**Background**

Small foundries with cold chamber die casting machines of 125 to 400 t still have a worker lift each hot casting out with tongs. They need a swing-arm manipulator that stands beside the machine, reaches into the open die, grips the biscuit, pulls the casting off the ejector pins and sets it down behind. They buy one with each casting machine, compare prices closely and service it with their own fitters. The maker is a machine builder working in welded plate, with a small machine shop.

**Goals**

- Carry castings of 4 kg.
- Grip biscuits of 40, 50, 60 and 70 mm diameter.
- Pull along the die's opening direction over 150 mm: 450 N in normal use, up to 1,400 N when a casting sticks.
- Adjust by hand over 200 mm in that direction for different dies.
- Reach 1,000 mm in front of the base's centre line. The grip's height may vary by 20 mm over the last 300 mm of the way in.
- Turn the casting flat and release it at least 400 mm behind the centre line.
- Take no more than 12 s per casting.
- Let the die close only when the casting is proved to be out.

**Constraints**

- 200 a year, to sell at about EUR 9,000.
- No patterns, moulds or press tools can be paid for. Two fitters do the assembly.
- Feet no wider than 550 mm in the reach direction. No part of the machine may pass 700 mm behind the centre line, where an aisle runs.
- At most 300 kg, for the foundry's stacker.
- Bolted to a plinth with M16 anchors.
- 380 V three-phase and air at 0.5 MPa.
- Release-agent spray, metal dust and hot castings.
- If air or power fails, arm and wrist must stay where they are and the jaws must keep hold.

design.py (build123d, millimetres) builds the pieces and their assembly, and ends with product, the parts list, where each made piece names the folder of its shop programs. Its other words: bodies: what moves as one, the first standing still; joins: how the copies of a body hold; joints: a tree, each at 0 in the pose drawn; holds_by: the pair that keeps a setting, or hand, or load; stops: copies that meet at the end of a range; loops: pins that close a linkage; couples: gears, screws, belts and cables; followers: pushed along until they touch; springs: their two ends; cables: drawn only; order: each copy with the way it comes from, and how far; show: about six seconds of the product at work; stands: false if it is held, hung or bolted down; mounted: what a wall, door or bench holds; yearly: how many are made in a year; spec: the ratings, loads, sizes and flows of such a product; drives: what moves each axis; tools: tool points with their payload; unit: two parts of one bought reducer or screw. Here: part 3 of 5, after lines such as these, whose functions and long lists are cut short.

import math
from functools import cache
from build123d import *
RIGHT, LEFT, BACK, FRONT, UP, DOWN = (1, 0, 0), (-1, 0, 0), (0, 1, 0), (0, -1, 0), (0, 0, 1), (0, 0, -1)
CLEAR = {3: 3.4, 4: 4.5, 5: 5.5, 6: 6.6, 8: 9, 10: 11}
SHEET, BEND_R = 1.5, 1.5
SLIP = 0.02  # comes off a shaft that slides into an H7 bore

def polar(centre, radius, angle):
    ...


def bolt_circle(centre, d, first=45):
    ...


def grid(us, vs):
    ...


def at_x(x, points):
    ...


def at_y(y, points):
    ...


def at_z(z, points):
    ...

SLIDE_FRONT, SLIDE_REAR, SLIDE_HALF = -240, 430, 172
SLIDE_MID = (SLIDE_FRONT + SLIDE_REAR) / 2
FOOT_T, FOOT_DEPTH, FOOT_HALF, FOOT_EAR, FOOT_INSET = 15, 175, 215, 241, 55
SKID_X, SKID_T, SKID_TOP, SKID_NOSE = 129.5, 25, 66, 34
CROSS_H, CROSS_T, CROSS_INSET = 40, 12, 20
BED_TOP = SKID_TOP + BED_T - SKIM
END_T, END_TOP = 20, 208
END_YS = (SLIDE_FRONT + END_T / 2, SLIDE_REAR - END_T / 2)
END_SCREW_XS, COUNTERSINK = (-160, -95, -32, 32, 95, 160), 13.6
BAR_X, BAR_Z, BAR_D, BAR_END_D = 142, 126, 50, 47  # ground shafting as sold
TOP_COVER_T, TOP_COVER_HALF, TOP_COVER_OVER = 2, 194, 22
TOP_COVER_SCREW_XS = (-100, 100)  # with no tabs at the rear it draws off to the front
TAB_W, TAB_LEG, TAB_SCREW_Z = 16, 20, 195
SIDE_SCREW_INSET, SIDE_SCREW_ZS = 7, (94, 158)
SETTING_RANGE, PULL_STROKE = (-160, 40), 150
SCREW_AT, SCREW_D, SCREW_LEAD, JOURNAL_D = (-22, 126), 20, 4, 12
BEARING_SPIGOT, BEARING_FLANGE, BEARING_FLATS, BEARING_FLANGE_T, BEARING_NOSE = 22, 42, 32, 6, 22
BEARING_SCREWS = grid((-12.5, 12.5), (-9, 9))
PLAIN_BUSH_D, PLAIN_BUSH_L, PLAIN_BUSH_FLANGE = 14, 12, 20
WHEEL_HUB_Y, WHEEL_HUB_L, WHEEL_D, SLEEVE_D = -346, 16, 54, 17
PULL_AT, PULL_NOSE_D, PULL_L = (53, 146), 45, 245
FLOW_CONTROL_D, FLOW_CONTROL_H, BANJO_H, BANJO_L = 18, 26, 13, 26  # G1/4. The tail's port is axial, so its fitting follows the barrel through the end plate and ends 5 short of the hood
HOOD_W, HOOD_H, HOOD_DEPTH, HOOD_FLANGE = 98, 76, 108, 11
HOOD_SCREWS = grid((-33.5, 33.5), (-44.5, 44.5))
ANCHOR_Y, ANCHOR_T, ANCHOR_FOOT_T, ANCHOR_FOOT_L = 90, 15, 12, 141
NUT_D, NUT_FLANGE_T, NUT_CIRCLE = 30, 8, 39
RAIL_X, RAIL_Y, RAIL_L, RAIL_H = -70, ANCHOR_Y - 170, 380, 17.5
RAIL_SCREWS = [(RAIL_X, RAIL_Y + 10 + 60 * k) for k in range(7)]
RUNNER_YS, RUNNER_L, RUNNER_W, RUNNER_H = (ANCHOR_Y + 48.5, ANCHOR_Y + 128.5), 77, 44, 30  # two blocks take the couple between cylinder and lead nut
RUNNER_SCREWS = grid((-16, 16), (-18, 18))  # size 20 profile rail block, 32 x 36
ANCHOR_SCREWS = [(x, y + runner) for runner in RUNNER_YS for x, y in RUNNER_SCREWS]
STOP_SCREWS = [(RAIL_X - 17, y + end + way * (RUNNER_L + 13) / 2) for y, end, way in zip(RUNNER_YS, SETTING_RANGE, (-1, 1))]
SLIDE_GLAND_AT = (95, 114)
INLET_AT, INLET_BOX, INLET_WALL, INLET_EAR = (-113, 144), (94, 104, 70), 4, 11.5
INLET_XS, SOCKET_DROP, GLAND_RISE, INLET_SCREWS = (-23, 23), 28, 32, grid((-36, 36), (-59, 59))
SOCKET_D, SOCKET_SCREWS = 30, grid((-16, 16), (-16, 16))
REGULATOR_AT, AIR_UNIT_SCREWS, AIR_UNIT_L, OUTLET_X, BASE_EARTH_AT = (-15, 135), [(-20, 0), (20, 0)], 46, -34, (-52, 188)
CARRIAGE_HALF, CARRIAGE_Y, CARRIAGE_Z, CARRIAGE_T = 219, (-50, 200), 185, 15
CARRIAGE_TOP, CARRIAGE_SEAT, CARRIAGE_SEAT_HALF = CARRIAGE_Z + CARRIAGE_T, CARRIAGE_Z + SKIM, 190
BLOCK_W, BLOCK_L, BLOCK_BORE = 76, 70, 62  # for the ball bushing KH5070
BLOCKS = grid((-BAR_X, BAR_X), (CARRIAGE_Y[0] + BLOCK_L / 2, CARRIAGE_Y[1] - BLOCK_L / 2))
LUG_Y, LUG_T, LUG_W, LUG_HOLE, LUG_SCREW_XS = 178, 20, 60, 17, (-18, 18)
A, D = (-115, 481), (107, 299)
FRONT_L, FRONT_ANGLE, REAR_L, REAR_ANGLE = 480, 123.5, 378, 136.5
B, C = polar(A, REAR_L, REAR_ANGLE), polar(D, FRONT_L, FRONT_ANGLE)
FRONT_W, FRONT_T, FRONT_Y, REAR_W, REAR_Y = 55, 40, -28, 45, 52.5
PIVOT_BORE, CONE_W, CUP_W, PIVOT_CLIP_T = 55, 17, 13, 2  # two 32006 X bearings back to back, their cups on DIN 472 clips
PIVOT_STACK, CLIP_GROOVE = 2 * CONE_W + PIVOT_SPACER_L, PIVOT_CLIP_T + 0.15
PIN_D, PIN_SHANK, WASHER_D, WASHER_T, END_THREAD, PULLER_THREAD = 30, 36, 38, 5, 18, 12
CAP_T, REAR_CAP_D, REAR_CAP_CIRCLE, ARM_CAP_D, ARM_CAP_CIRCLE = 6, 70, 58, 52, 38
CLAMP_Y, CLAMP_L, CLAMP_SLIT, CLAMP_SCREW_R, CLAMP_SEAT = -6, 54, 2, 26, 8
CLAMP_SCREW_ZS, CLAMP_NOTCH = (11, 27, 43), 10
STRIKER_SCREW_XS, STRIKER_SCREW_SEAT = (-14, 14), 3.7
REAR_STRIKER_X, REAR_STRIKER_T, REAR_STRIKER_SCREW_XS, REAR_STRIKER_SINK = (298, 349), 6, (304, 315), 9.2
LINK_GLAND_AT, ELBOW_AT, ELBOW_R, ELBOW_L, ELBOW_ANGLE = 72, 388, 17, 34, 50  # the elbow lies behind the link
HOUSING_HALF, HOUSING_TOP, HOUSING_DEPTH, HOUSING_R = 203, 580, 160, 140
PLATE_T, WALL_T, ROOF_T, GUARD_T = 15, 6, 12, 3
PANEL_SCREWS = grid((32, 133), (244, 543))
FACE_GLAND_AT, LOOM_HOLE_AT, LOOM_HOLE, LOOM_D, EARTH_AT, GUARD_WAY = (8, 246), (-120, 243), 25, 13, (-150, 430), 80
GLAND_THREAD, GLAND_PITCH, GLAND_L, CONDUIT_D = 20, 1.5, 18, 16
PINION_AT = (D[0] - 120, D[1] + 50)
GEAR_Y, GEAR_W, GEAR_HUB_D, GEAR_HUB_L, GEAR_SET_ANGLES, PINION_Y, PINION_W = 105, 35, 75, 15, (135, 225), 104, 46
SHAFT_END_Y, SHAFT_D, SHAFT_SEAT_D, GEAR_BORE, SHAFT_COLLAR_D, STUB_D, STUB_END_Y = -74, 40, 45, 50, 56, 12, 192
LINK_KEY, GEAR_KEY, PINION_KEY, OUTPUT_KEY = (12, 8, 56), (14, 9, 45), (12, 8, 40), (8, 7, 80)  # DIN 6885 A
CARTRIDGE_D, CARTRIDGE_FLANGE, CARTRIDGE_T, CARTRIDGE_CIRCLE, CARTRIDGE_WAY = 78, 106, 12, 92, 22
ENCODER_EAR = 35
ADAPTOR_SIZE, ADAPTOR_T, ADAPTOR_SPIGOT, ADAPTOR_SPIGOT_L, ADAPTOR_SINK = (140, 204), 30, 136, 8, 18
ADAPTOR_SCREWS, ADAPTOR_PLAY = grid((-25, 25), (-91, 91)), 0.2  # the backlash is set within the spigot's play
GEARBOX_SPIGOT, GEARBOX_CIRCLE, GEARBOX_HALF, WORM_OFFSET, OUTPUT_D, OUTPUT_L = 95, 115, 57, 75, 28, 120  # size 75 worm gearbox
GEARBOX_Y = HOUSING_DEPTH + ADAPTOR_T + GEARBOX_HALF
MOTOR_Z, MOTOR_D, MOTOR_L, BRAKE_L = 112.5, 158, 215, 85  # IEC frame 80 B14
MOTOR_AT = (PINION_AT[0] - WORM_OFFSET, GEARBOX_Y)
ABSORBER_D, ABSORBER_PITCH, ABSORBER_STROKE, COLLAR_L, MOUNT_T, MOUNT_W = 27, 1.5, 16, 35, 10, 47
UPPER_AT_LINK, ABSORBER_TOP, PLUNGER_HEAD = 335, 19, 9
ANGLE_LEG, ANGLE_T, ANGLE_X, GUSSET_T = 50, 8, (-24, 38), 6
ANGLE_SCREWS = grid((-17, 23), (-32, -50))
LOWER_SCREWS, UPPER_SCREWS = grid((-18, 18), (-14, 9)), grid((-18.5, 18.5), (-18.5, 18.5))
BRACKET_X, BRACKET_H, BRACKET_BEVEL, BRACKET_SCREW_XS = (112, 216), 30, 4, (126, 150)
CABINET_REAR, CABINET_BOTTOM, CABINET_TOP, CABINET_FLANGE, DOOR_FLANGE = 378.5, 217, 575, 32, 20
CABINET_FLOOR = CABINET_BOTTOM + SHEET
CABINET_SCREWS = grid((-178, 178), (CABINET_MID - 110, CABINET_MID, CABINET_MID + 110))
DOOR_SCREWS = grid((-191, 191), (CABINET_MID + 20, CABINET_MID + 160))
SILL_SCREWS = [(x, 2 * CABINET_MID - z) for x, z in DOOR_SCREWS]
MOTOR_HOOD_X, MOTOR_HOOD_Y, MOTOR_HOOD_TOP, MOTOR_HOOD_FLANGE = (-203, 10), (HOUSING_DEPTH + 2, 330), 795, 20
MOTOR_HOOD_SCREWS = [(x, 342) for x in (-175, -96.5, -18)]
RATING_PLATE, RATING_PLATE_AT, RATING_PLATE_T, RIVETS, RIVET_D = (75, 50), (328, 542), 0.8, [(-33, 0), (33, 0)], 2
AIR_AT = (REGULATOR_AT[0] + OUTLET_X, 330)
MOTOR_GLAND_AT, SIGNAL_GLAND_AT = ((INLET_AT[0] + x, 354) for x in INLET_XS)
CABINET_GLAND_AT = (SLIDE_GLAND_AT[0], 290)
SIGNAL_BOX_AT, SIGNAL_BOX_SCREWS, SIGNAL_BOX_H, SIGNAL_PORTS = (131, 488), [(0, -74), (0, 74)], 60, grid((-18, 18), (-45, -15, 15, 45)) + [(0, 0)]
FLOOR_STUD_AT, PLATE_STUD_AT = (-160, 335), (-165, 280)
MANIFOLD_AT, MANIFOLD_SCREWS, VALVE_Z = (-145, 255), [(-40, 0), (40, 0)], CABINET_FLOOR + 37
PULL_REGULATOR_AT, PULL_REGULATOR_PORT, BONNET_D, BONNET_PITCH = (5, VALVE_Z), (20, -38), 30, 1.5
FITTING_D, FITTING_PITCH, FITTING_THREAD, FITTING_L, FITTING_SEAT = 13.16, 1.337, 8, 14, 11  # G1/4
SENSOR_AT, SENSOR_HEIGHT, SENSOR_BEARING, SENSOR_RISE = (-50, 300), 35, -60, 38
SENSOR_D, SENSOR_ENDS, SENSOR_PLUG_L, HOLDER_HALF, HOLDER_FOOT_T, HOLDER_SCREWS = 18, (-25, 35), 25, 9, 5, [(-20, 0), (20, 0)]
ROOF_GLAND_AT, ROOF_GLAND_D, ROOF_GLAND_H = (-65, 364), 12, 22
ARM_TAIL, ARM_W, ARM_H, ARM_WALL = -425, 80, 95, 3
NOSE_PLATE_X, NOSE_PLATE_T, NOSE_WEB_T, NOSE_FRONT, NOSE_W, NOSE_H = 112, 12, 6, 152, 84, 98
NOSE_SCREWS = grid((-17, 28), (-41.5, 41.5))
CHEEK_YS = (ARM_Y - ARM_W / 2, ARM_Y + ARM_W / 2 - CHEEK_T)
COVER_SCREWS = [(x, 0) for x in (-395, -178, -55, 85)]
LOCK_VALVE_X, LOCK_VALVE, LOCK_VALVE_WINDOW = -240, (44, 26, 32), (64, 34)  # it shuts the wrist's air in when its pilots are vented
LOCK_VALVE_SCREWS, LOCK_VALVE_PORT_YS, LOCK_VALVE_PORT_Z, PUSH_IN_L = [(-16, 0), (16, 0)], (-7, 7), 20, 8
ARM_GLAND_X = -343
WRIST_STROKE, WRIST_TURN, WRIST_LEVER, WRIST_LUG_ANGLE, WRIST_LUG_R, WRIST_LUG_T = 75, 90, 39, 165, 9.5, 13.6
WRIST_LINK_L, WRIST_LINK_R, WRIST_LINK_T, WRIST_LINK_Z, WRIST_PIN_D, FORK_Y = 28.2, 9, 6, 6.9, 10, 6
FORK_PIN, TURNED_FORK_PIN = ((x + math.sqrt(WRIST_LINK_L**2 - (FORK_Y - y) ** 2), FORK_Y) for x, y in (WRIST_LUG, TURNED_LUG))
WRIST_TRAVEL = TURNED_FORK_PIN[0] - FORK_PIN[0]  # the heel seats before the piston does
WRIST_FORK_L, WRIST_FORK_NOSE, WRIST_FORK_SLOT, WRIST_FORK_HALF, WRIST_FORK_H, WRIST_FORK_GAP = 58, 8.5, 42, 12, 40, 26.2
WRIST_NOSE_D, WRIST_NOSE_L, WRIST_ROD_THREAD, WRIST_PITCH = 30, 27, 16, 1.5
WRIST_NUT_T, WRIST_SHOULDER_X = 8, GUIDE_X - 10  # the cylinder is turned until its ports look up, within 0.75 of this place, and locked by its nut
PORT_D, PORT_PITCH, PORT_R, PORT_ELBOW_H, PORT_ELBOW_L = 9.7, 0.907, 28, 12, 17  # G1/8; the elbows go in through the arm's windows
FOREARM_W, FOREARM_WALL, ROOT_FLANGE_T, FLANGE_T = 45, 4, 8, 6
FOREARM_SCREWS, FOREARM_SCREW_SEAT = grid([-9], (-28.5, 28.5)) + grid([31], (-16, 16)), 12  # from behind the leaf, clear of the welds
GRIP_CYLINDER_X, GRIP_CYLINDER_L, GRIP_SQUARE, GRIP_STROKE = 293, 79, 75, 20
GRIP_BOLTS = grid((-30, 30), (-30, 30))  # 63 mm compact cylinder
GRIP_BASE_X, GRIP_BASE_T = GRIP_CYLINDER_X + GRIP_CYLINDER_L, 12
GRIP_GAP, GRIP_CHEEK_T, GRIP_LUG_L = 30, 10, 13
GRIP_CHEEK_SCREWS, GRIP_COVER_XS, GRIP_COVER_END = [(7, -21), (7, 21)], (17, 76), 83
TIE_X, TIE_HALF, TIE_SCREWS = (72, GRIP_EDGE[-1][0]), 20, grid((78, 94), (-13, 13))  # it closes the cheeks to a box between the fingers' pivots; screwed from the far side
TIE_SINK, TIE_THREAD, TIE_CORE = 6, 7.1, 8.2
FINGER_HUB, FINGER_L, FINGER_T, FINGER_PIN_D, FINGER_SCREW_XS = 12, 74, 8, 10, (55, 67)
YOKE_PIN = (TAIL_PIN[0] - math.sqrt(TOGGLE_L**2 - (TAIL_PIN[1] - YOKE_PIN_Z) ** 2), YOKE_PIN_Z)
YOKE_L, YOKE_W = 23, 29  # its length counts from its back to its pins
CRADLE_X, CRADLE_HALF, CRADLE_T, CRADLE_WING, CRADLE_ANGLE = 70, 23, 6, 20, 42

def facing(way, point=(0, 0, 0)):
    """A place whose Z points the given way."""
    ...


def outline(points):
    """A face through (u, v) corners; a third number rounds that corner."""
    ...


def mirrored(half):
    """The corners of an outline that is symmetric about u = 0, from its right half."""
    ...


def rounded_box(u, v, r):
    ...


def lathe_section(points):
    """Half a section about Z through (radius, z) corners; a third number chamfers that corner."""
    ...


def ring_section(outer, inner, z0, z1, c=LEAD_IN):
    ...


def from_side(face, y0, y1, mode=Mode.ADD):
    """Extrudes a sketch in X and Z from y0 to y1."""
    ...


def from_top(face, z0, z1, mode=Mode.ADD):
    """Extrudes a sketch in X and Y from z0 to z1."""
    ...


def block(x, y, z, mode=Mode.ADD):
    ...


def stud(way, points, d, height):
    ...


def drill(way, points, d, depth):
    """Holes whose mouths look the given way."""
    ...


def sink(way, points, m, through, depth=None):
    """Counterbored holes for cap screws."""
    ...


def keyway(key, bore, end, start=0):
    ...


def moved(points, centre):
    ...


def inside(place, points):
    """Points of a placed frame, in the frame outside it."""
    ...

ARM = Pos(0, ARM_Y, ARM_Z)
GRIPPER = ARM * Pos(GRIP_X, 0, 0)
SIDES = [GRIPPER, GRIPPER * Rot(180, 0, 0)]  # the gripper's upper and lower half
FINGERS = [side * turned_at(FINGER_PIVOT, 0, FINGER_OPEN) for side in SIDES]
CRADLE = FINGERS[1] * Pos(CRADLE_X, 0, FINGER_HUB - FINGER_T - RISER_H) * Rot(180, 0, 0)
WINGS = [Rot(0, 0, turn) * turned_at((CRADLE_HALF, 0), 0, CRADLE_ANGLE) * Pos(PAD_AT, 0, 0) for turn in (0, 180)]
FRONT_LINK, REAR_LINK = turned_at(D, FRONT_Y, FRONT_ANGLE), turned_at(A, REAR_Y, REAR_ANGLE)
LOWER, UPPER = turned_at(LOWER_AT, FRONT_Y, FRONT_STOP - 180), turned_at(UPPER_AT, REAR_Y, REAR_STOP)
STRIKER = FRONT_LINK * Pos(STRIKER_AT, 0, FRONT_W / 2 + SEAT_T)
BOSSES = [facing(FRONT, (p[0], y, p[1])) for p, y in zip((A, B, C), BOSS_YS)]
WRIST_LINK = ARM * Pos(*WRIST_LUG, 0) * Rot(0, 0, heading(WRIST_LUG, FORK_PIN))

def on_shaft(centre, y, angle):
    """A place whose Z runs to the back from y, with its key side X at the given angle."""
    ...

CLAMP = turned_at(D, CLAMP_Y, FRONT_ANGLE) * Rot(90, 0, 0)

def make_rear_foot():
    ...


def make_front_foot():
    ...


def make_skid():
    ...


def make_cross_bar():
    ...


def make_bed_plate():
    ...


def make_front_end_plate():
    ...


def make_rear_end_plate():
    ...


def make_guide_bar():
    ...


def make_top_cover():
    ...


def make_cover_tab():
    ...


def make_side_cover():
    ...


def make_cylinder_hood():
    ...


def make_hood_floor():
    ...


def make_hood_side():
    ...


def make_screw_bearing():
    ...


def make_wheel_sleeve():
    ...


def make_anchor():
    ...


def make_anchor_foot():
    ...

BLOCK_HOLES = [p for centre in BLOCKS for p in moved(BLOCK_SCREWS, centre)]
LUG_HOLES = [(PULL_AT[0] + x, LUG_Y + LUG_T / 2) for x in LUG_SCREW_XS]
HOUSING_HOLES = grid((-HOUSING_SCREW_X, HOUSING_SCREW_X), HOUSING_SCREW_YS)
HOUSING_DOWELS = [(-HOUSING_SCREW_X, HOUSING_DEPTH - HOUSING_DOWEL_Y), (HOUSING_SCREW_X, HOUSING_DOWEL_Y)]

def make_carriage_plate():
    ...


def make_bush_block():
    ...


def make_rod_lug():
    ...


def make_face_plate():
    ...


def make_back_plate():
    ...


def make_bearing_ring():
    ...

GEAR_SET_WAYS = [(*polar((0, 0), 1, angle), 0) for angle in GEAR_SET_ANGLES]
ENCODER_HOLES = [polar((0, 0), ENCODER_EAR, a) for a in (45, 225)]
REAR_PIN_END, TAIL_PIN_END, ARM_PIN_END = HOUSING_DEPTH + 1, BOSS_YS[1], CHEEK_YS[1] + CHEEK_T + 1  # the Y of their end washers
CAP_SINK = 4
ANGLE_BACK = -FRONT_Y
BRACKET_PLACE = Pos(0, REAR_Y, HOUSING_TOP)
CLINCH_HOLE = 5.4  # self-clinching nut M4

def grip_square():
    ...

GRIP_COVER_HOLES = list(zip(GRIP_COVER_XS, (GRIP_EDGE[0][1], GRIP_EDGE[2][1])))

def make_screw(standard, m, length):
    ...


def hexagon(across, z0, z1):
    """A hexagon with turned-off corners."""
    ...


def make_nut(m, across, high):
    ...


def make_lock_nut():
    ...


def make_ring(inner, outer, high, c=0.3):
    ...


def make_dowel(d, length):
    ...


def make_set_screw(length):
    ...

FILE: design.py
def make_grommet(wall):
    bore, neck, lip = LOOM_D / 2, LOOM_HOLE / 2, LOOM_HOLE / 2 + 2.5
    with BuildPart() as grommet:
        revolve(lathe_section([(bore, -2), (lip, -2, 1), (lip, 0), (neck, 0), (neck, wall), (lip, wall), (lip, wall + 2, 1), (bore, wall + 2)]), Axis.Z)
    return grommet.part


def make_circlip():
    with BuildPart() as clip:
        revolve(ring_section(PIVOT_BORE + 3, PIVOT_BORE - 6, 0, PIVOT_CLIP_T, 0), Axis.Z)
        block((0, PIVOT_BORE), (-6, 6), (0, PIVOT_CLIP_T), Mode.SUBTRACT)
    return clip.part


@cache
def make_clinch_nut():
    with BuildPart() as nut:
        revolve(lathe_section([(2, -0.9), (CLINCH_HOLE / 2, -0.9), (CLINCH_HOLE / 2, 0), (3.95, 0), (3.95, 2), (2, 2)]), Axis.Z)
    return nut.part


@cache
def make_plain_bush():
    bore = JOURNAL_D / 2 + 0.02
    with BuildPart() as bush:
        revolve(lathe_section([(bore, 1 - PLAIN_BUSH_L), (PLAIN_BUSH_D / 2, 1 - PLAIN_BUSH_L, 0.3), (PLAIN_BUSH_D / 2, 0), (PLAIN_BUSH_FLANGE / 2 - 0.1, 0), (PLAIN_BUSH_FLANGE / 2 - 0.1, 1), (bore, 1, 0.3)]), Axis.Z)
    return bush.part


SCREW_SHOULDER_Y, SCREW_END_Y, WHEEL_NUT_Y = SLIDE_FRONT + END_T + 1, ANCHOR_Y + 75, WHEEL_HUB_Y - WHEEL_HUB_L


def make_lead_screw():
    """Z is the machine's Y."""
    tip = WHEEL_NUT_Y - 11
    with BuildPart() as screw:
        revolve(lathe_section([(0, tip), (4, tip, 0.6), (4, WHEEL_NUT_Y + 1), (5, WHEEL_NUT_Y + 1), (5, WHEEL_HUB_Y), (JOURNAL_D / 2 - 0.01, WHEEL_HUB_Y), (JOURNAL_D / 2 - 0.01, SCREW_SHOULDER_Y),
                               (SCREW_D / 2, SCREW_SHOULDER_Y, 0.5), (SCREW_D / 2, SCREW_END_Y, 2), (0, SCREW_END_Y)]), Axis.Z)
        block((4.2, 6), (-6, 6), (WHEEL_NUT_Y, WHEEL_HUB_Y), Mode.SUBTRACT)
    return screw.part


def make_lead_nut():
    bore = SCREW_D / 2 + 0.05
    with BuildPart() as nut:
        revolve(lathe_section([(bore, -27), (NUT_D / 2, -27, 1), (NUT_D / 2, 0), (24, 0), (24, NUT_FLANGE_T, 0.5), (bore, NUT_FLANGE_T)]), Axis.Z)
        drill(UP, at_z(NUT_FLANGE_T, bolt_circle((0, 0), NUT_CIRCLE)), CLEAR[5], NUT_FLANGE_T)
    return nut.part


def make_handwheel():
    rim_r, rim_z = WHEEL_D / 2 - 3.5, -WHEEL_HUB_L - 4
    with BuildPart() as wheel:
        revolve(lathe_section([(0, 0), (9, 0, 1), (9, -WHEEL_HUB_L, 1), (0, -WHEEL_HUB_L)]), Axis.Z)
        with Locations((0, 0, rim_z)):
            Torus(rim_r, 3.5)
        for angle in range(15, 360, 90):
            spoke = outline([(8, -WHEEL_HUB_L + 1), (rim_r, rim_z - 1.5), (rim_r, rim_z + 1.5), (8, -WHEEL_HUB_L + 6)])
            extrude(Rot(0, 0, angle) * (Plane.XZ * spoke), amount=3.5, both=True)
        with BuildSketch():
            Circle(5.02)
            with Locations((4.22, 0)):
                Rectangle(2, 10, align=(Align.MIN, Align.CENTER), mode=Mode.SUBTRACT)
        extrude(amount=-WHEEL_HUB_L, mode=Mode.SUBTRACT)
    return wheel.part


def rail_section(play):
    return outline(mirrored([(10 + play, -play), (10 + play, 8 + play), (7.5 + play, 10 + play), (7.5 + play, 13 - play), (10 + play, 15 - play), (10 + play, RAIL_H + play)]))


def make_profile_rail():
    with BuildPart() as rail:
        from_side(rail_section(0), 0, RAIL_L)
        sink(UP, [(0, y - RAIL_Y, RAIL_H) for _, y in RAIL_SCREWS], 5, RAIL_H, 8.5)
    return rail.part


def make_rail_block():
    with BuildPart() as runner:
        block((-RUNNER_W / 2, RUNNER_W / 2), (-RUNNER_L / 2, RUNNER_L / 2), (4.6, RUNNER_H))
        from_side(rail_section(0.04), -RUNNER_L / 2, RUNNER_L / 2, Mode.SUBTRACT)
        drill(UP, at_z(RUNNER_H, RUNNER_SCREWS), 5, 8)
    return runner.part


def barrel_features(bore, rod, z0, z1, top):
    """The room that a piston runs in from z0 to z1, and the rod's way out."""
    drill(UP, [(0, 0, z1)], bore, z1 - z0)
    drill(UP, [(0, 0, top)], rod + 0.06, top - z1)


PISTON_L, PULL_PISTON_Z, TAIL_TUBE_ANGLE, PULL_REED_ANGLE = 20, -208, 39, 20
PULL_PORTS = [facing(DOWN, (0, 0, -PULL_L)) * Rot(0, 0, -TAIL_TUBE_ANGLE), facing(BACK, (0, 34, -18))]  # at its tail, and under its nose; their tubes leave along X
REED_L, PULL_REEDS, WRIST_REEDS, GRIP_REEDS = 22, (-208, -64), (-130, -58), (23, 37)
GRIP_REED_YS = (0, 8)  # the gripper's stroke is shorter than a switch, so each has a groove of its own in the far face


def make_pull_cylinder():
    with BuildPart() as barrel:
        revolve(lathe_section([(0, -PULL_L), (35, -PULL_L, 2), (35, 36 - PULL_L), (33.5, 36 - PULL_L), (33.5, -36), (35, -36), (35, 0, 1), (PULL_NOSE_D / 2, 0), (PULL_NOSE_D / 2, 29, 1), (0, 29)]), Axis.Z)
        barrel_features(63, 20, PULL_PISTON_Z, PULL_PISTON_Z + PISTON_L + PULL_STROKE, 29)
        for port in PULL_PORTS:  # flow controls with their banjos
            stud(tuple(Plane(port).z_dir), inside(port, [(0, 0, -1)]), FLOW_CONTROL_D, FLOW_CONTROL_H + 1)
            stud(tuple(Plane(port).x_dir), inside(port, [(0, 0, BANJO_H)]), 12, BANJO_L)
        stud(UP, [(*polar((0, 0), 35, PULL_REED_ANGLE), z) for z in PULL_REEDS], 7, REED_L)
    return barrel.part


def make_pull_rod():
    joint = LUG_Y - ANCHOR_Y
    with BuildPart() as rod:
        revolve(lathe_section([(0, PULL_PISTON_Z), (31.45, PULL_PISTON_Z), (31.45, PULL_PISTON_Z + PISTON_L), (10, PULL_PISTON_Z + PISTON_L), (10, joint - 50), (16, joint - 50, 2),
                               (16, joint, 2), (8, joint), (8, joint + 32, 1), (0, joint + 32)]), Axis.Z)
    return rod.part


WRIST_CYLINDER_L, WRIST_PISTON_Z, WRIST_PORTS, WRIST_ROD_END = 165, -131, (-149, -16), FORK_PIN[0] - WRIST_FORK_L - WRIST_SHOULDER_X


def make_wrist_cylinder():
    tail = -WRIST_CYLINDER_L
    with BuildPart() as barrel:
        revolve(lathe_section([(0, tail), (28.5, tail, 2), (28.5, tail + 32), (27, tail + 32), (27, -32), (28.5, -32), (28.5, 0, 2), (WRIST_NOSE_D / 2, 0), (WRIST_NOSE_D / 2, WRIST_NOSE_L, 1), (0, WRIST_NOSE_L)]), Axis.Z)
        barrel_features(50, 20, WRIST_PISTON_Z, WRIST_PISTON_Z + PISTON_L + WRIST_STROKE, WRIST_NOSE_L)
        drill(BACK, [(0, PORT_R + 1, z) for z in WRIST_PORTS], 15, 1)
        drill(BACK, [(0, PORT_R, z) for z in WRIST_PORTS], PORT_D, 8)
        stud(UP, [(*polar((0, 0), 29, 225), z) for z in WRIST_REEDS], 7, REED_L)
    return barrel.part


@cache
def make_port_elbow():
    """Its tube leaves along -X."""
    with BuildPart() as elbow:
        stud(DOWN, [(0, 0, 0)], PORT_D, 5)
        hexagon(12, 0, 5)
        stud(UP, [(0, 0, 5)], 11, PORT_ELBOW_H)
        stud(LEFT, [(0, 0, PORT_ELBOW_H)], 9, PORT_ELBOW_L)
    return elbow.part


def make_lock_valve():
    length, width, height = LOCK_VALVE
    with BuildPart() as valve:
        from_top(rounded_box((-length / 2, length / 2), (-width / 2, width / 2), 1), 0, height)
        for way in (LEFT, RIGHT):
            stud(way, at_x(way[0] * length / 2, grid(LOCK_VALVE_PORT_YS, [LOCK_VALVE_PORT_Z])), 9, PUSH_IN_L)
        stud(UP, at_z(height, grid((-6, 6), LOCK_VALVE_PORT_YS)), 8, 10)  # flow screws and release buttons
        drill(UP, at_z(height, LOCK_VALVE_SCREWS), CLEAR[4], height)
    return valve.part

def make_wrist_rod():
    piston, tip = WRIST_PISTON_Z + WRIST_STROKE - WRIST_TRAVEL, WRIST_ROD_END + 15
    with BuildPart() as rod:
        revolve(lathe_section([(0, piston), (24.95, piston), (24.95, piston + PISTON_L), (10, piston + PISTON_L), (10, WRIST_ROD_END, 0.5),
                               (WRIST_ROD_THREAD / 2, WRIST_ROD_END), (WRIST_ROD_THREAD / 2, tip, 1), (0, tip)]), Axis.Z)
    return rod.part


GRIP_PISTON_Z, GRIP_ROD_END = 26, GRIP_CYLINDER_L + GRIP_BASE_T + YOKE_PIN[0] - YOKE_L


def make_grip_cylinder():
    half = GRIP_SQUARE / 2
    with BuildPart() as barrel:
        with BuildSketch():
            add(grip_square())
            with PolarLocations(half, 4):
                Rectangle(3, 48, mode=Mode.SUBTRACT)
                Rectangle(7, 5, mode=Mode.SUBTRACT)  # grooves for reed switches
            with Locations((half, GRIP_REED_YS[1])):
                Rectangle(7, 5, mode=Mode.SUBTRACT)
            with Locations(*GRIP_BOLTS):
                Circle(CLEAR[6] / 2, mode=Mode.SUBTRACT)
        extrude(amount=GRIP_CYLINDER_L)
        block((-12, 12), (-half - 7, 4 - half), (0, GRIP_CYLINDER_L))  # port boss
        for y, z in zip(GRIP_REED_YS, GRIP_REEDS):
            block((half - 3.5, half + 1), (y - 2.5, y + 2.5), (z, z + REED_L))  # in the far grooves
        barrel_features(63, 20, GRIP_PISTON_Z, GRIP_PISTON_Z + PISTON_L + GRIP_STROKE, GRIP_CYLINDER_L)
        stud(DOWN, [(0, -10, 0), (0, 10, 0)], 8, 10)  # push-in fittings
    return barrel.part


def make_grip_rod():
    with BuildPart() as rod:
        revolve(lathe_section([(0, GRIP_PISTON_Z), (31.45, GRIP_PISTON_Z), (31.45, GRIP_PISTON_Z + PISTON_L), (10, GRIP_PISTON_Z + PISTON_L), (10, GRIP_ROD_END, 0.5),
                               (5, GRIP_ROD_END), (5, GRIP_ROD_END + 12, 0.6), (0, GRIP_ROD_END + 12)]), Axis.Z)
    return rod.part


@cache
def make_absorber():
    r = ABSORBER_D / 2
    with BuildPart() as body:
        revolve(lathe_section([(0, -81), (r, -81, 1), (r, ABSORBER_TOP, 1), (0, ABSORBER_TOP)]), Axis.Z)
        barrel_features(16, 7, -30, -20 + ABSORBER_STROKE, ABSORBER_TOP)
    return body.part


@cache
def make_plunger():
    top, piston = COLLAR_L + ABSORBER_STROKE, ABSORBER_STROKE - 30
    with BuildPart() as plunger:
        with BuildSketch(Plane.XZ):
            with BuildLine():
                Polyline((0, top), (0, piston), (7.95, piston), (7.95, piston + 10), (3.5, piston + 10), (3.5, top - PLUNGER_HEAD), (10.5, top - PLUNGER_HEAD), (12, top - 7), (12, top - 4))
                RadiusArc((12, top - 4), (0, top), -20)
            make_face()
        revolve(axis=Axis.Z)
    return plunger.part


SPRING_L = COLLAR_L + ABSORBER_STROKE - PLUNGER_HEAD - ABSORBER_TOP


@cache
def make_stop_collar():
    with BuildPart() as collar:
        hexagon(36, 0, 15)
        revolve(lathe_section([(0, 15), (17.5, 15), (17.5, COLLAR_L, 1), (0, COLLAR_L)]), Axis.Z)
        drill(UP, [(0, 0, COLLAR_L)], ABSORBER_D, COLLAR_L)
        way = (*polar((0, 0), 1, 30), 0)
        stud(way, [(*polar((0, 0), 18, 30), 10)], 7, 4)  # its locking screw
        drill(way, [(*polar((0, 0), 22, 30), 10)], 3, 2.5)
    return collar.part


@cache
def make_gland(length):
    with BuildPart() as gland:
        stud(DOWN, [(0, 0, 0)], GLAND_THREAD, 10)
        stud(UP, [(0, 0, 0)], 22, length)
        hexagon(26, 0, 6)
        hexagon(26, length - 10, length - 1)
        drill(UP, [(0, 0, length)], CONDUIT_D + 0.5, length + 10)
    return gland.part


def make_elbow_gland():
    """Its outlet points along X."""
    outlet = facing(RIGHT, (0, 0, ELBOW_R))
    with BuildPart() as elbow:
        stud(DOWN, [(0, 0, 0)], GLAND_THREAD, 8)
        hexagon(24, 0, 4)
        revolve(Face(Wire.make_circle(11)), Axis((ELBOW_R, 0, 0), BACK), 90)
        stud(RIGHT, [(ELBOW_R, 0, ELBOW_R)], 22, ELBOW_L - ELBOW_R)
        with Locations(outlet):
            add(make_nut(22, 26, 9).moved(Pos(0, 0, ELBOW_L - 10)))
        drill(DOWN, [(0, 0, -8)], CONDUIT_D - 1, 8)
        revolve(Face(Wire.make_circle((CONDUIT_D - 1) / 2)), Axis((ELBOW_R, 0, 0), BACK), 90, mode=Mode.SUBTRACT)
        drill(RIGHT, [(ELBOW_L, 0, ELBOW_R)], CONDUIT_D + 0.5, ELBOW_L - ELBOW_R)
    return elbow.part


WORM_D = 40


def make_gearbox_housing():
    """About its output, in the machine's axes."""
    with BuildPart() as housing:
        from_side(rounded_box((-WORM_OFFSET, 86), (-75, 75), 25), -45, 45)
        stud(BACK, [(0, -GEARBOX_HALF, 0)], 136, 2 * GEARBOX_HALF)
        stud(BACK, [(0, -GEARBOX_HALF - 3, 0)], GEARBOX_SPIGOT - SLIP, 3)
        stud(UP, [(-WORM_OFFSET, 0, -75)], 80, 75 + MOTOR_Z)
        stud(DOWN, [(-WORM_OFFSET, 0, MOTOR_Z)], 120, 10)
        drill(FRONT, [(0, -OUTPUT_L / 2, 0)], 45.1, OUTPUT_L)
        drill(FRONT, [(0, -15, 0)], 2 * WORM_OFFSET - WORM_D + 2, 30)
        drill(UP, [(-WORM_OFFSET, 0, MOTOR_Z)], WORM_D + 0.1, MOTOR_Z + 60)
        drill(FRONT, at_y(-GEARBOX_HALF, bolt_circle((0, 0), GEARBOX_CIRCLE)), 8, 14)
    return housing.part


def make_gearbox_output():
    half, wheel = OUTPUT_L / 2, WORM_OFFSET - WORM_D / 2 - 0.2
    with BuildPart() as output:
        revolve(lathe_section([(OUTPUT_D / 2, 0, 0.5), (22.5, 0), (22.5, half - 14.9), (wheel, half - 14.9), (wheel, half + 14.9), (22.5, half + 14.9), (22.5, OUTPUT_L), (OUTPUT_D / 2, OUTPUT_L, 0.5)]), Axis.Z)
        keyway(OUTPUT_KEY, OUTPUT_D, OUTPUT_L)
    return output.part


TERMINAL_BOX = ((-111, -70), (-45, 45), (128, 208))


def make_motor_stator():
    r = MOTOR_D / 2
    with BuildPart() as stator:
        revolve(lathe_section([(0, 0), (60, 0), (60, 40), (r - 9, 46), (r - 9, MOTOR_L), (0, MOTOR_L)]), Axis.Z)
        with BuildSketch(Plane.XY.offset(50)):
            with PolarLocations(r - 6, 24):
                Rectangle(12, 3)
        extrude(amount=MOTOR_L - 55)
        block(*TERMINAL_BOX)
        drill(UP, [(0, 0, 185)], 80, 130)
        drill(UP, [(0, 0, MOTOR_L)], 20.05, MOTOR_L)
    return stator.part


def make_motor_brake():
    with BuildPart() as brake:
        revolve(lathe_section([(0, 0), (MOTOR_D / 2, 0), (MOTOR_D / 2, BRAKE_L, 14), (0, BRAKE_L)]), Axis.Z)
        drill(DOWN, [(0, 0, 0)], 20.2, 50)
        with BuildSketch(Plane.XY.offset(BRAKE_L)):
            with GridLocations(0, 12, 1, 7):
                SlotOverall(80, 6)
        extrude(amount=-8, mode=Mode.SUBTRACT)  # grille of the fan cowl
    return brake.part


def make_motor_rotor():
    with BuildPart() as rotor:
        revolve(lathe_section([(0, -MOTOR_Z - 59.9), (WORM_D / 2, -MOTOR_Z - 59.9), (WORM_D / 2, -0.1), (10, -0.1), (10, 80), (39.7, 80), (39.7, 160), (10, 160), (10, MOTOR_L + 45), (0, MOTOR_L + 45)]), Axis.Z)
    return rotor.part


def make_encoder():
    with BuildPart() as encoder:
        with BuildSketch():
            SlotCenterToCenter(2 * ENCODER_EAR, 12, rotation=45)
        extrude(amount=2)
        revolve(lathe_section([(0, 2), (29, 2), (29, 44, 2), (0, 44)]), Axis.Z)
        drill(DOWN, [(0, 0, 0)], 18.05, 26)
        drill(UP, at_z(2, ENCODER_HOLES), CLEAR[3], 2)
    return encoder.part


def make_encoder_hub():
    with BuildPart() as hub:
        with BuildSketch(Plane.XY.offset(1)):
            Circle(9)
            Circle(STUB_D / 2, mode=Mode.SUBTRACT)
            with Locations((STUB_D / 2 - 1, 0)):
                Rectangle(1.5, 7, align=(Align.MIN, Align.CENTER))
        extrude(amount=24.9)
    return hub.part


def make_home_switch():
    with BuildPart() as switch:
        revolve(lathe_section([(0, 0), (6, 0, 0.6), (6, 45), (4, 45), (4, 52), (0, 52)]), Axis.Z)
    return switch.part


SENSOR_WAY = tuple(Vector(*polar((0, 0), 1, SENSOR_BEARING), math.tan(math.radians(SENSOR_RISE))).normalized())
SENSOR_SEAT = facing(SENSOR_WAY, (0, 0, SENSOR_HEIGHT))


def make_casting_sensor():
    (rear, lens), r = SENSOR_ENDS, SENSOR_D / 2
    with BuildPart() as sensor:
        revolve(lathe_section([(0, rear - SENSOR_PLUG_L), (7, rear - SENSOR_PLUG_L, 2), (7, rear), (r, rear, 0.6), (r, lens, 0.6), (r - 2, lens), (r - 2, lens - 3), (0, lens - 3)]), Axis.Z)
    return sensor.part


def make_sensor_holder():
    with BuildPart() as holder:  # its swivel and clamp are drawn as one with it
        from_top(rounded_box((-27, 27), (-12, 12), 4), 0, HOLDER_FOOT_T)
        stud(UP, [(0, 0, 0)], 12, SENSOR_HEIGHT)
        stud(SENSOR_WAY, inside(SENSOR_SEAT, [(0, 0, -HOLDER_HALF)]), 30, 2 * HOLDER_HALF)
        drill(SENSOR_WAY, inside(SENSOR_SEAT, [(0, 0, HOLDER_HALF)]), SENSOR_D, 3 * HOLDER_HALF)
        drill(UP, at_z(HOLDER_FOOT_T, HOLDER_SCREWS), CLEAR[4], HOLDER_FOOT_T)
    return holder.part


def make_roof_gland():
    r = ROOF_GLAND_D / 2
    with BuildPart() as gland:
        revolve(lathe_section([(2.1, -8), (r, -8), (r, 7), (8.35, 7), (8.35, ROOF_GLAND_H, 2.4), (2.1, ROOF_GLAND_H)]), Axis.Z)
        hexagon(15, 0, 3.5)
        drill(UP, [(0, 0, 3.5)], 4.2, 3.5)
    return gland.part


def make_signal_box():
    with BuildPart() as signal_box:
        block((-20, 20), (-80, 80), (0, 3))
        from_top(rounded_box((-40, 40), (-68, 68), 6), 0, SIGNAL_BOX_H)
        stud(UP, at_z(SIGNAL_BOX_H, SIGNAL_PORTS), 17, 8)  # glands
        drill(UP, at_z(3, SIGNAL_BOX_SCREWS), CLEAR[4], 3)
    return signal_box.part


INLET_SOCKETS, INLET_GLANDS = grid(INLET_XS, [SOCKET_DROP]), grid(INLET_XS, [-GLAND_RISE])
INLET_TAPS = [p for centre in INLET_SOCKETS for p in moved(SOCKET_SCREWS, centre)]


def make_inlet_box():
    w, h, depth = INLET_BOX[0] / 2, INLET_BOX[1] / 2, INLET_BOX[2]
    with BuildPart() as inlet:  # its lid is drawn as part of it
        from_top(rounded_box((-w, w), (-h - INLET_EAR, h + INLET_EAR), 5), 0, 3)
        from_top(rounded_box((-w, w), (-h, h), 5), 0, depth)
        block((INLET_WALL - w, w - INLET_WALL), (INLET_WALL - h, h - INLET_WALL), (3, depth - INLET_WALL), Mode.SUBTRACT)
        drill(UP, at_z(3, INLET_SCREWS), CLEAR[4], 3)
        for points, d in ((INLET_SOCKETS, SOCKET_D + 0.5), (INLET_GLANDS, GLAND_THREAD), (INLET_TAPS, 4)):
            drill(UP, at_z(depth, points), d, INLET_WALL)
    return inlet.part


LUG_SHEET = 1.5


def make_clinch_stud():
    with BuildPart() as clinch_stud:
        revolve(lathe_section([(0, 0), (2.5, 0), (2.5, 12, 0.6), (0, 12)]), Axis.Z)
    return clinch_stud.part


def make_earth_lug():
    with BuildPart() as lug:
        revolve(ring_section(10, 5.3, 0, LUG_SHEET, 0), Axis.Z)
        block((-2.5, 2.5), (4, 10), (0, LUG_SHEET))
        stud(BACK, [(0, 9, 2.5)], 5, 10)
    return lug.part


def make_valve_manifold():
    with BuildPart() as manifold:
        block((-46, 46), (-25, 25), (0, 8))
        block((-34, 34), (-25, 25), (8, 24))
        for x in (-21, 0, 21):
            block((x - 9, x + 9), (-45, 45), (24, 50))
        drill(UP, at_z(8, MANIFOLD_SCREWS), CLEAR[4], 8)
    return manifold.part


def make_filter_regulator():
    """In the machine's axes, from the middle of its back."""
    with BuildPart() as regulator:
        block((-26, 26), (0, AIR_UNIT_L), (-20, 20))
        stud(DOWN, [(0, 23, -20)], 38, 58)
        stud(UP, [(0, 23, 20)], 32, 45)
        stud(LEFT, [(-26, 23, 0)], 14, 8)
        stud(BACK, [(OUTLET_X, 14, 0)], 16, AIR_UNIT_L - 14)  # outlet elbow
        drill(RIGHT, [(26, 23, 0)], 16.7, 3)  # G3/8 inlet
        drill(FRONT, at_y(0, AIR_UNIT_SCREWS), CLEAR[4], AIR_UNIT_L)
    return regulator.part


def make_air_fitting():
    with BuildPart() as fitting:
        stud(DOWN, [(0, 0, 0)], FITTING_D, FITTING_THREAD)
        hexagon(17, 0, 6)
        stud(UP, [(0, 0, 0)], 12, FITTING_L)
    return fitting.part


def make_pull_regulator():
    """In the machine's axes, from the shoulder of its bonnet."""
    x, y = PULL_REGULATOR_PORT
    with BuildPart() as regulator:
        block((-x, x), (y - 12, 0), (-x, x))
        for way in (LEFT, RIGHT):
            drill(way, [(way[0] * x, y, 0)], FITTING_D, FITTING_SEAT)
        stud(BACK, [(0, 0, 0)], BONNET_D, 12)
        stud(BACK, [(0, 0, 0)], BONNET_D - 2, 40)  # knob, with the gauge in its face
    return regulator.part


def make_dump_valve():
    """In the machine's axes, from the middle of its inlet."""
    with BuildPart() as valve:
        block((-26, 26), (-AIR_UNIT_L, 0), (-20, 20))
        block((0, 24), (-40, -16), (20, 50))  # solenoid
        stud(BACK, [(0, 0, 0)], 20, 14)
        drill(BACK, at_y(0, AIR_UNIT_SCREWS), 4, 12)
    return valve.part


@cache
def make_socket():
    with BuildPart() as socket:
        from_top(rounded_box((-21, 21), (-21, 21), 4), 0, 3)
        stud(UP, [(0, 0, -16)], SOCKET_D, 36)
        drill(UP, [(0, 0, 20)], SOCKET_D - 4, 14)
        block((-1.5, 1.5), (SOCKET_D / 2 - 4, SOCKET_D / 2 - 1), (6, 20))  # key
        drill(UP, at_z(3, SOCKET_SCREWS), CLEAR[4], 3)
    return socket.part


# Places
def places(way, points, frame=Location()):
    return [frame * facing(way, p) for p in points]


END_PLATE_YS = (SLIDE_FRONT, SLIDE_REAR - END_T)
TURNED = Pos(0, 2 * SLIDE_MID, 0) * Rot(0, 0, 180)  # the slide's other end or side
HALVES = (Location(), TURNED)
TABS = [half * Pos(SLIDE_HALF, y, END_TOP) for half, y in zip(HALVES, END_YS)]  # both at the front
PULL = facing(BACK, (PULL_AT[0], ANCHOR_Y, PULL_AT[1]))
HOOD = Pos(PULL_AT[0], SLIDE_FRONT, PULL_AT[1])
SCREW_BEARING = facing(FRONT, (SCREW_AT[0], SLIDE_FRONT, SCREW_AT[1]))
LEAD_NUT = facing(FRONT, (SCREW_AT[0], ANCHOR_Y, SCREW_AT[1]))
RUNNERS = [Pos(RAIL_X, y, BED_TOP) for y in RUNNER_YS]
BLOCK_PLACES = [Pos(x, y, BAR_Z) * Rot(90, 0, 0) for x, y in BLOCKS]
CARTRIDGE = on_shaft(D, HOUSING_DEPTH, 0)
ADAPTOR = on_shaft(PINION_AT, HOUSING_DEPTH, 0)
MOTOR = Pos(*MOTOR_AT, PINION_AT[1] + MOTOR_Z)
SIGNAL_BOX, INLET = on_shaft(SIGNAL_BOX_AT, HOUSING_DEPTH, 0), on_shaft(INLET_AT, SLIDE_REAR, 0)
REGULATOR, DUMP_VALVE = Pos(REGULATOR_AT[0], SLIDE_REAR, REGULATOR_AT[1]), Pos(AIR_AT[0], CABINET_REAR, AIR_AT[1])
PULL_REGULATOR = Pos(PULL_REGULATOR_AT[0], CABINET_REAR, PULL_REGULATOR_AT[1])
REGULATOR_PORTS = [facing(way, (way[0] * PULL_REGULATOR_PORT[0], PULL_REGULATOR_PORT[1], 0)) for way in (LEFT, RIGHT)]
HOLDER, ROOF_GLAND = Pos(*SENSOR_AT, MOTOR_HOOD_TOP), Pos(*ROOF_GLAND_AT, CABINET_TOP)
SENSOR = HOLDER * SENSOR_SEAT
LOCK_VALVE_PLACE = ARM * Pos(LOCK_VALVE_X, 0, ARM_WALL - ARM_H / 2)
PORT_ELBOWS = [(WRIST_SHOULDER_X + z, FORK_Y, PORT_R) for z in WRIST_PORTS]
WRIST_LINKS = [WRIST_LINK * facing(way) * Pos(0, 0, WRIST_LINK_Z) for way in (UP, DOWN)]
RATING = facing(RIGHT, (HOUSING_HALF, *RATING_PLATE_AT))
GEAR = on_shaft(D, GEAR_Y, FRONT_ANGLE)
GEAR_SET_SCREWS = [GEAR * facing(way, (0, 0, -GEAR_HUB_L / 2)) * Pos(0, 0, (GEAR_BORE - SLIP) / 2 + 10) for way in GEAR_SET_WAYS]
REAR_STRIKER = REAR_LINK * facing(DOWN, (0, 0, -REAR_W / 2))
EARTH, BASE_EARTH = on_shaft(EARTH_AT, HOUSING_DEPTH, 180), on_shaft(BASE_EARTH_AT, SLIDE_REAR, 0)
EARTH_STUDS = [Pos(*FLOOR_STUD_AT, CABINET_BOTTOM) * Rot(0, 0, 90), facing(FRONT, (PLATE_STUD_AT[0], CABINET_REAR + SHEET, PLATE_STUD_AT[1]))]
MANIFOLD = Pos(*MANIFOLD_AT, CABINET_FLOOR)
SOCKETS = places(UP, at_z(INLET_BOX[2], INLET_SOCKETS), INLET)
PIVOT_PINS = places(FRONT, [(A[0], 0, A[1]), (B[0], CHEEK_YS[0], B[1]), (C[0], CHEEK_YS[0], C[1])])
PIVOT_BEARINGS = [boss * facing(way, (0, 0, z)) for boss in BOSSES for way, z in ((UP, 0), (DOWN, PIVOT_STACK))]
END_WASHERS = places(BACK, [(A[0], REAR_PIN_END, A[1]), (B[0], TAIL_PIN_END, B[1]), (C[0], ARM_PIN_END, C[1]), (PINION_AT[0], GEARBOX_Y + OUTPUT_L / 2, PINION_AT[1])])
FACE_GLAND_L = 34
FACE_GLAND = facing(FRONT, (FACE_GLAND_AT[0], 0, FACE_GLAND_AT[1]))
GLANDS = [FRONT_LINK * facing(FRONT, (LINK_GLAND_AT, -FRONT_T / 2, 0)), ARM * facing(DOWN, (ARM_GLAND_X, 0, -ARM_H / 2)),
          facing(BACK, (SLIDE_GLAND_AT[0], SLIDE_REAR, SLIDE_GLAND_AT[1])), *places(BACK, at_y(CABINET_REAR + SHEET, [CABINET_GLAND_AT, MOTOR_GLAND_AT, SIGNAL_GLAND_AT])),
          *places(UP, at_z(INLET_BOX[2], INLET_GLANDS), INLET)]
GRIP_CYLINDER = ARM * facing(RIGHT, (GRIP_CYLINDER_X, 0, 0))
PADS = [CRADLE * wing * Pos(0, 0, CRADLE_T) for wing in WINGS]
FINGER_FACES = [finger * Pos(0, 0, FINGER_HUB - FINGER_T) for finger in FINGERS]
CLINCH_NUTS = {
    "Door nut": places(FRONT, at_y(CABINET_REAR - SHEET, sorted(DOOR_SCREWS + SILL_SCREWS))),
    "Floor nut": places(DOWN, at_z(CABINET_BOTTOM, moved(MANIFOLD_SCREWS, MANIFOLD_AT))),
    "Roof nut": places(DOWN, at_z(CABINET_TOP - SHEET, MOTOR_HOOD_SCREWS)),
    "Hood nut": places(DOWN, at_z(-SHEET, HOLDER_SCREWS), HOLDER),
}
CAP, BUTTON, FLAT = "ISO4762", "ISO7380", "ISO10642"
SCREWS = {  # standard, thread, length, body, places
    "End plate screw": (FLAT, 6, 30, "base", places(DOWN, at_z(SKID_TOP + 0.08, [(x, y) for y in END_YS for x in END_SCREW_XS]))),
    "Tab screw": (BUTTON, 4, 8, "base", [tab * facing(RIGHT, (SHEET, 0, TAB_SCREW_Z - END_TOP)) for tab in TABS]),
    "Top cover screw": (BUTTON, 4, 8, "base", places(UP, [(x, END_YS[1], END_TOP + TOP_COVER_T) for x in TOP_COVER_SCREW_XS])),
    "Side cover screw": (BUTTON, 4, 8, "base", [p for half in HALVES for p in places(RIGHT, at_x(SLIDE_HALF + SHEET, grid((SLIDE_FRONT + SIDE_SCREW_INSET, SLIDE_REAR - SIDE_SCREW_INSET), SIDE_SCREW_ZS)), half)]),
    "Cylinder hood screw": (BUTTON, 3, 8, "base", places(FRONT, at_y(-SHEET, HOOD_SCREWS), HOOD)),
    "Screw bearing screw": (CAP, 4, 12, "base", places(UP, at_z(BEARING_FLANGE_T, BEARING_SCREWS), SCREW_BEARING)),
    "Rail screw": (CAP, 5, 20, "base", places(UP, at_z(BED_TOP + RAIL_H - 8.5, RAIL_SCREWS))),
    "Stop screw": (CAP, 8, 12, "base", places(UP, at_z(BED_TOP, STOP_SCREWS))),
    "Anchor screw": (CAP, 5, 18, "anchor", places(UP, at_z(RUNNER_H + ANCHOR_FOOT_T, ANCHOR_SCREWS), Pos(RAIL_X, 0, BED_TOP))),
    "Lead nut screw": (CAP, 5, 20, "anchor", places(UP, at_z(NUT_FLANGE_T, bolt_circle((0, 0), NUT_CIRCLE)), LEAD_NUT)),
    "Block screw": (CAP, 8, 20, "carriage", places(UP, at_z(CARRIAGE_TOP - 8.5, BLOCK_HOLES + LUG_HOLES))),
    "Housing screw": (CAP, 8, 30, "carriage", places(DOWN, at_z(CARRIAGE_Z, HOUSING_HOLES))),
    "Panel screw": (BUTTON, 4, 6, "carriage", places(RIGHT, at_x(HOUSING_HALF + SHEET, PANEL_SCREWS))),
    "Cartridge screw": (CAP, 6, 25, "carriage", places(UP, at_z(CARTRIDGE_T, bolt_circle((0, 0), CARTRIDGE_CIRCLE, 0)), CARTRIDGE)),
    "Encoder screw, thread lock": (CAP, 3, 6, "carriage", places(UP, at_z(CARTRIDGE_T + 2, ENCODER_HOLES), CARTRIDGE)),
    "Gearbox screw": (CAP, 8, 30, "carriage", places(DOWN, at_z(ADAPTOR_SINK - ADAPTOR_SPIGOT_L, bolt_circle((0, 0), GEARBOX_CIRCLE)), ADAPTOR)),
    "Adaptor screw": (CAP, 8, 40, "carriage", places(UP, at_z(ADAPTOR_T, ADAPTOR_SCREWS), ADAPTOR)),
    "Rear pin screw, thread lock": (CAP, 4, 8, "carriage", places(UP, at_z(CAP_T - CAP_SINK, bolt_circle((0, 0), REAR_CAP_CIRCLE, 0)), PIVOT_PINS[0])),
    "Angle screw": (CAP, 6, 20, "carriage", places(FRONT, at_y(ANGLE_BACK - ANGLE_T, ANGLE_SCREWS), LOWER)),
    "Lower mount screw": (CAP, 5, 16, "carriage", places(DOWN, at_z(-MOUNT_T - ANGLE_T, LOWER_SCREWS), LOWER)),
    "Upper mount screw": (CAP, 5, 16, "carriage", places(UP, at_z(0, UPPER_SCREWS), UPPER)),
    "Bracket screw": (CAP, 8, 30, "carriage", places(UP, [(x, 0, BRACKET_H - 9) for x in BRACKET_SCREW_XS], BRACKET_PLACE)),
    "Cabinet screw, thread lock": (BUTTON, 4, 8, "carriage", places(BACK, at_y(HOUSING_DEPTH + SHEET, CABINET_SCREWS))),
    "Door screw, nylon patch": (BUTTON, 4, 8, "carriage", places(BACK, at_y(CABINET_REAR + SHEET, SILL_SCREWS + DOOR_SCREWS))),
    "Motor hood screw, nylon patch": (BUTTON, 4, 8, "carriage", places(UP, at_z(CABINET_TOP + SHEET, MOTOR_HOOD_SCREWS))),
    "Signal box screw, nylon patch": (BUTTON, 4, 10, "carriage", places(UP, at_z(3, SIGNAL_BOX_SCREWS), SIGNAL_BOX)),
    "Holder screw, nylon patch": (BUTTON, 4, 10, "carriage", places(UP, at_z(HOLDER_FOOT_T, HOLDER_SCREWS), HOLDER)),
    "Inlet box screw": (BUTTON, 4, 10, "base", places(UP, at_z(3, INLET_SCREWS), INLET)),
    "Earth screw": (CAP, 5, 8, ("carriage", "base"), [place * Pos(0, 0, LUG_SHEET) for place in (EARTH, BASE_EARTH)]),
    "Manifold screw": (CAP, 4, 12, "carriage", places(UP, at_z(8, MANIFOLD_SCREWS), MANIFOLD)),
    "Regulator screw": (CAP, 4, 55, "base", places(BACK, at_y(AIR_UNIT_L, AIR_UNIT_SCREWS), REGULATOR)),
    "Dump valve screw, nylon patch": (BUTTON, 4, 10, "carriage", places(BACK, at_y(SHEET, AIR_UNIT_SCREWS), DUMP_VALVE)),
    "Socket screw": (BUTTON, 4, 8, "base", [p for socket in SOCKETS for p in places(UP, at_z(3, SOCKET_SCREWS), socket)]),
    "End screw, thread lock": (CAP, 10, 20, ("carriage", "arm", "arm", "pinion"), [washer * Pos(0, 0, WASHER_T) for washer in END_WASHERS]),
    "Clamp screw": (CAP, 5, 18, "front link", places(FRONT, [(-CLAMP_SCREW_R, -CLAMP_SEAT, z) for z in CLAMP_SCREW_ZS], CLAMP)),
    "Striker screw, thread lock": (CAP, 4, 8, "front link", places(UP, [(x, 0, STRIKER_SCREW_SEAT) for x in STRIKER_SCREW_XS], STRIKER)),
    "Arm pin screw, thread lock": (CAP, 4, 10, "arm", places(UP, at_z(CAP_T - CAP_SINK, bolt_circle((0, 0), ARM_CAP_CIRCLE, 0)), PIVOT_PINS[2])),
    "Nose screw": (CAP, 6, 30, "arm", places(RIGHT, at_x(NOSE_FRONT - 8, NOSE_SCREWS), ARM)),
    "Rear striker screw, thread lock": (FLAT, 4, 10, "rear link", places(UP, [(x, 0, REAR_STRIKER_T - 0.12) for x in REAR_STRIKER_SCREW_XS], REAR_STRIKER)),
    "Arm cover screw, nylon patch": (BUTTON, 3, 5, "arm", places(UP, at_z(ARM_H / 2 + SHEET, COVER_SCREWS), ARM)),
    "Lock valve screw, thread lock": (CAP, 4, 35, "arm", places(UP, at_z(LOCK_VALVE[2], LOCK_VALVE_SCREWS), LOCK_VALVE_PLACE)),
    "Forearm screw, thread lock": (CAP, 5, 20, "wrist", places(LEFT, at_x(NOSE_FRONT - FOREARM_SCREW_SEAT, FOREARM_SCREWS), ARM)),
    "Cylinder bolt": (CAP, 6, 95, "wrist", places(LEFT, at_x(GRIP_CYLINDER_X - FLANGE_T, GRIP_BOLTS), ARM)),

    "Cheek screw, thread lock": (BUTTON, 4, 20, "wrist", [p for side in SIDES for p in places(BACK, at_y(GRIP_GAP / 2 + GRIP_CHEEK_T, GRIP_CHEEK_SCREWS), side)]),
    "Tie screw, thread lock": (CAP, 4, 40, "wrist", places(BACK, at_y(GRIP_GAP / 2 + GRIP_CHEEK_T - TIE_SINK, TIE_SCREWS), GRIPPER)),
    "Gripper cover screw, thread lock": (CAP, 3, 8, "wrist", [p for side in SIDES for p in places(UP, [(x, way * (GRIP_GAP + GRIP_CHEEK_T) / 2, z + SHEET) for x, z in GRIP_COVER_HOLES for way in (-1, 1)], side)]),
    "Jaw screw, hot thread lock": (BUTTON, 6, 20, "upper finger", places(UP, [(x, 0, FINGER_HUB) for x in FINGER_SCREW_XS], FINGERS[0])),
    "Cradle screw, hot thread lock": (CAP, 6, 28, "lower finger", places(UP, [(x, 0, FINGER_HUB) for x in FINGER_SCREW_XS], FINGERS[1])),
    "Pad screw, hot thread lock": (CAP, 4, 12, "lower finger", [pad * facing(DOWN, (0, 0, -CRADLE_T)) for pad in PADS]),
}


def copies(piece, locations):
    return [place * piece for place in locations]


def screws(name):
    return copies(make_screw(*SCREWS[name][:3]), SCREWS[name][4])


if __name__ == "__main__":
    assembly = Compound(children=[
        Pos(0, SLIDE_FRONT + FOOT_INSET, 0) * make_front_foot(),  # Front foot-1
        TURNED * Pos(0, SLIDE_FRONT + FOOT_INSET, 0) * make_rear_foot(),  # Rear foot-1
        *copies(make_skid(), [Pos(x, SLIDE_MID, 0) for x in (-SKID_X, SKID_X)]),  # Skid
        Pos(0, SLIDE_FRONT + CROSS_INSET + CROSS_T / 2, SKID_TOP - CROSS_H / 2) * make_cross_bar(),  # Cross bar-1
        Pos(0, 0, SKID_TOP) * make_bed_plate(),  # Bed plate-1
        Pos(0, END_PLATE_YS[0], 0) * make_front_end_plate(),  # Front end plate-1
        Pos(0, END_PLATE_YS[1], 0) * make_rear_end_plate(),  # Rear end plate-1
        *copies(make_guide_bar(), places(BACK, [(x, SLIDE_MID, BAR_Z) for x in (-BAR_X, BAR_X)])),  # Guide bar
        *copies(make_set_screw(6), [facing(way, (way[0] * (BAR_X + (BAR_END_D - SLIP) / 2 + 6), END_YS[1], BAR_Z)) for way in (LEFT, RIGHT)]),  # Bar set screw, thread lock
        Pos(0, SLIDE_MID, END_TOP) * make_top_cover(),  # Top cover-1
        *copies(make_cover_tab(), TABS),  # Cover tab
        *copies(make_side_cover(), [half * Pos(SLIDE_HALF, SLIDE_MID, 0) for half in HALVES]),  # Side cover
        HOOD * make_cylinder_hood(),  # Cylinder hood-1
        HOOD * make_hood_floor(),  # Hood floor-1
        *copies(make_hood_side(), [HOOD * Pos(way * (HOOD_W - SHEET) / 2, 0, 0) for way in (-1, 1)]),  # Hood side
        SCREW_BEARING * make_screw_bearing(),  # Screw bearing-1
        *copies(make_plain_bush(), [SCREW_BEARING * Pos(0, 0, BEARING_NOSE), SCREW_BEARING * facing(DOWN, (0, 0, -END_T))]),  # Screw bush
        on_shaft(SCREW_AT, 0, 0) * make_lead_screw(),  # Lead screw-1
        on_shaft(SCREW_AT, WHEEL_HUB_Y, 0) * make_wheel_sleeve(),  # Wheel sleeve-1
        on_shaft(SCREW_AT, WHEEL_HUB_Y, 0) * make_handwheel(),  # Handwheel-1
        facing(FRONT, (SCREW_AT[0], WHEEL_NUT_Y, SCREW_AT[1])) * make_lock_nut(),  # Wheel nut-1
        Pos(RAIL_X, RAIL_Y, BED_TOP) * make_profile_rail(),  # Profile rail-1
        *copies(make_rail_block(), RUNNERS),  # Rail block
        Pos(0, ANCHOR_Y, 0) * make_anchor(),  # Anchor-1
        Pos(RAIL_X, 0, BED_TOP + RUNNER_H) * make_anchor_foot(),  # Anchor foot-1
        LEAD_NUT * make_lead_nut(),  # Lead nut-1
        PULL * make_pull_cylinder(),  # Pull cylinder-1
        PULL * Pos(0, 0, ANCHOR_T) * make_nut(PULL_NOSE_D, 55, 10),  # Cylinder nut, thread lock-1
        PULL * make_pull_rod(),  # Pull rod-1
        PULL * Pos(0, 0, LUG_Y + LUG_T - ANCHOR_Y) * make_nut(16, 24, 8),  # Rod nut, thread lock-1
        Pos(0, 0, CARRIAGE_Z) * make_carriage_plate(),  # Carriage plate-1
        *copies(make_bush_block(), BLOCK_PLACES),  # Bush block
        *copies(make_ring(BAR_D + 0.03, BLOCK_BORE, BLOCK_L, 1), [place * Pos(0, 0, -BLOCK_L / 2) for place in BLOCK_PLACES]),  # Ball bushing
        Pos(PULL_AT[0], LUG_Y, PULL_AT[1]) * make_rod_lug(),  # Rod lug-1
        *copies(make_dowel(8, 24), places(UP, at_z(CARRIAGE_Z, HOUSING_DOWELS))),  # Housing dowel
        Location() * make_face_plate(),  # Face plate-1
        Pos(0, HOUSING_DEPTH, 0) * make_back_plate(),  # Back plate-1
        on_shaft(D, PLATE_T, 0) * make_bearing_ring(),  # Bearing ring-1
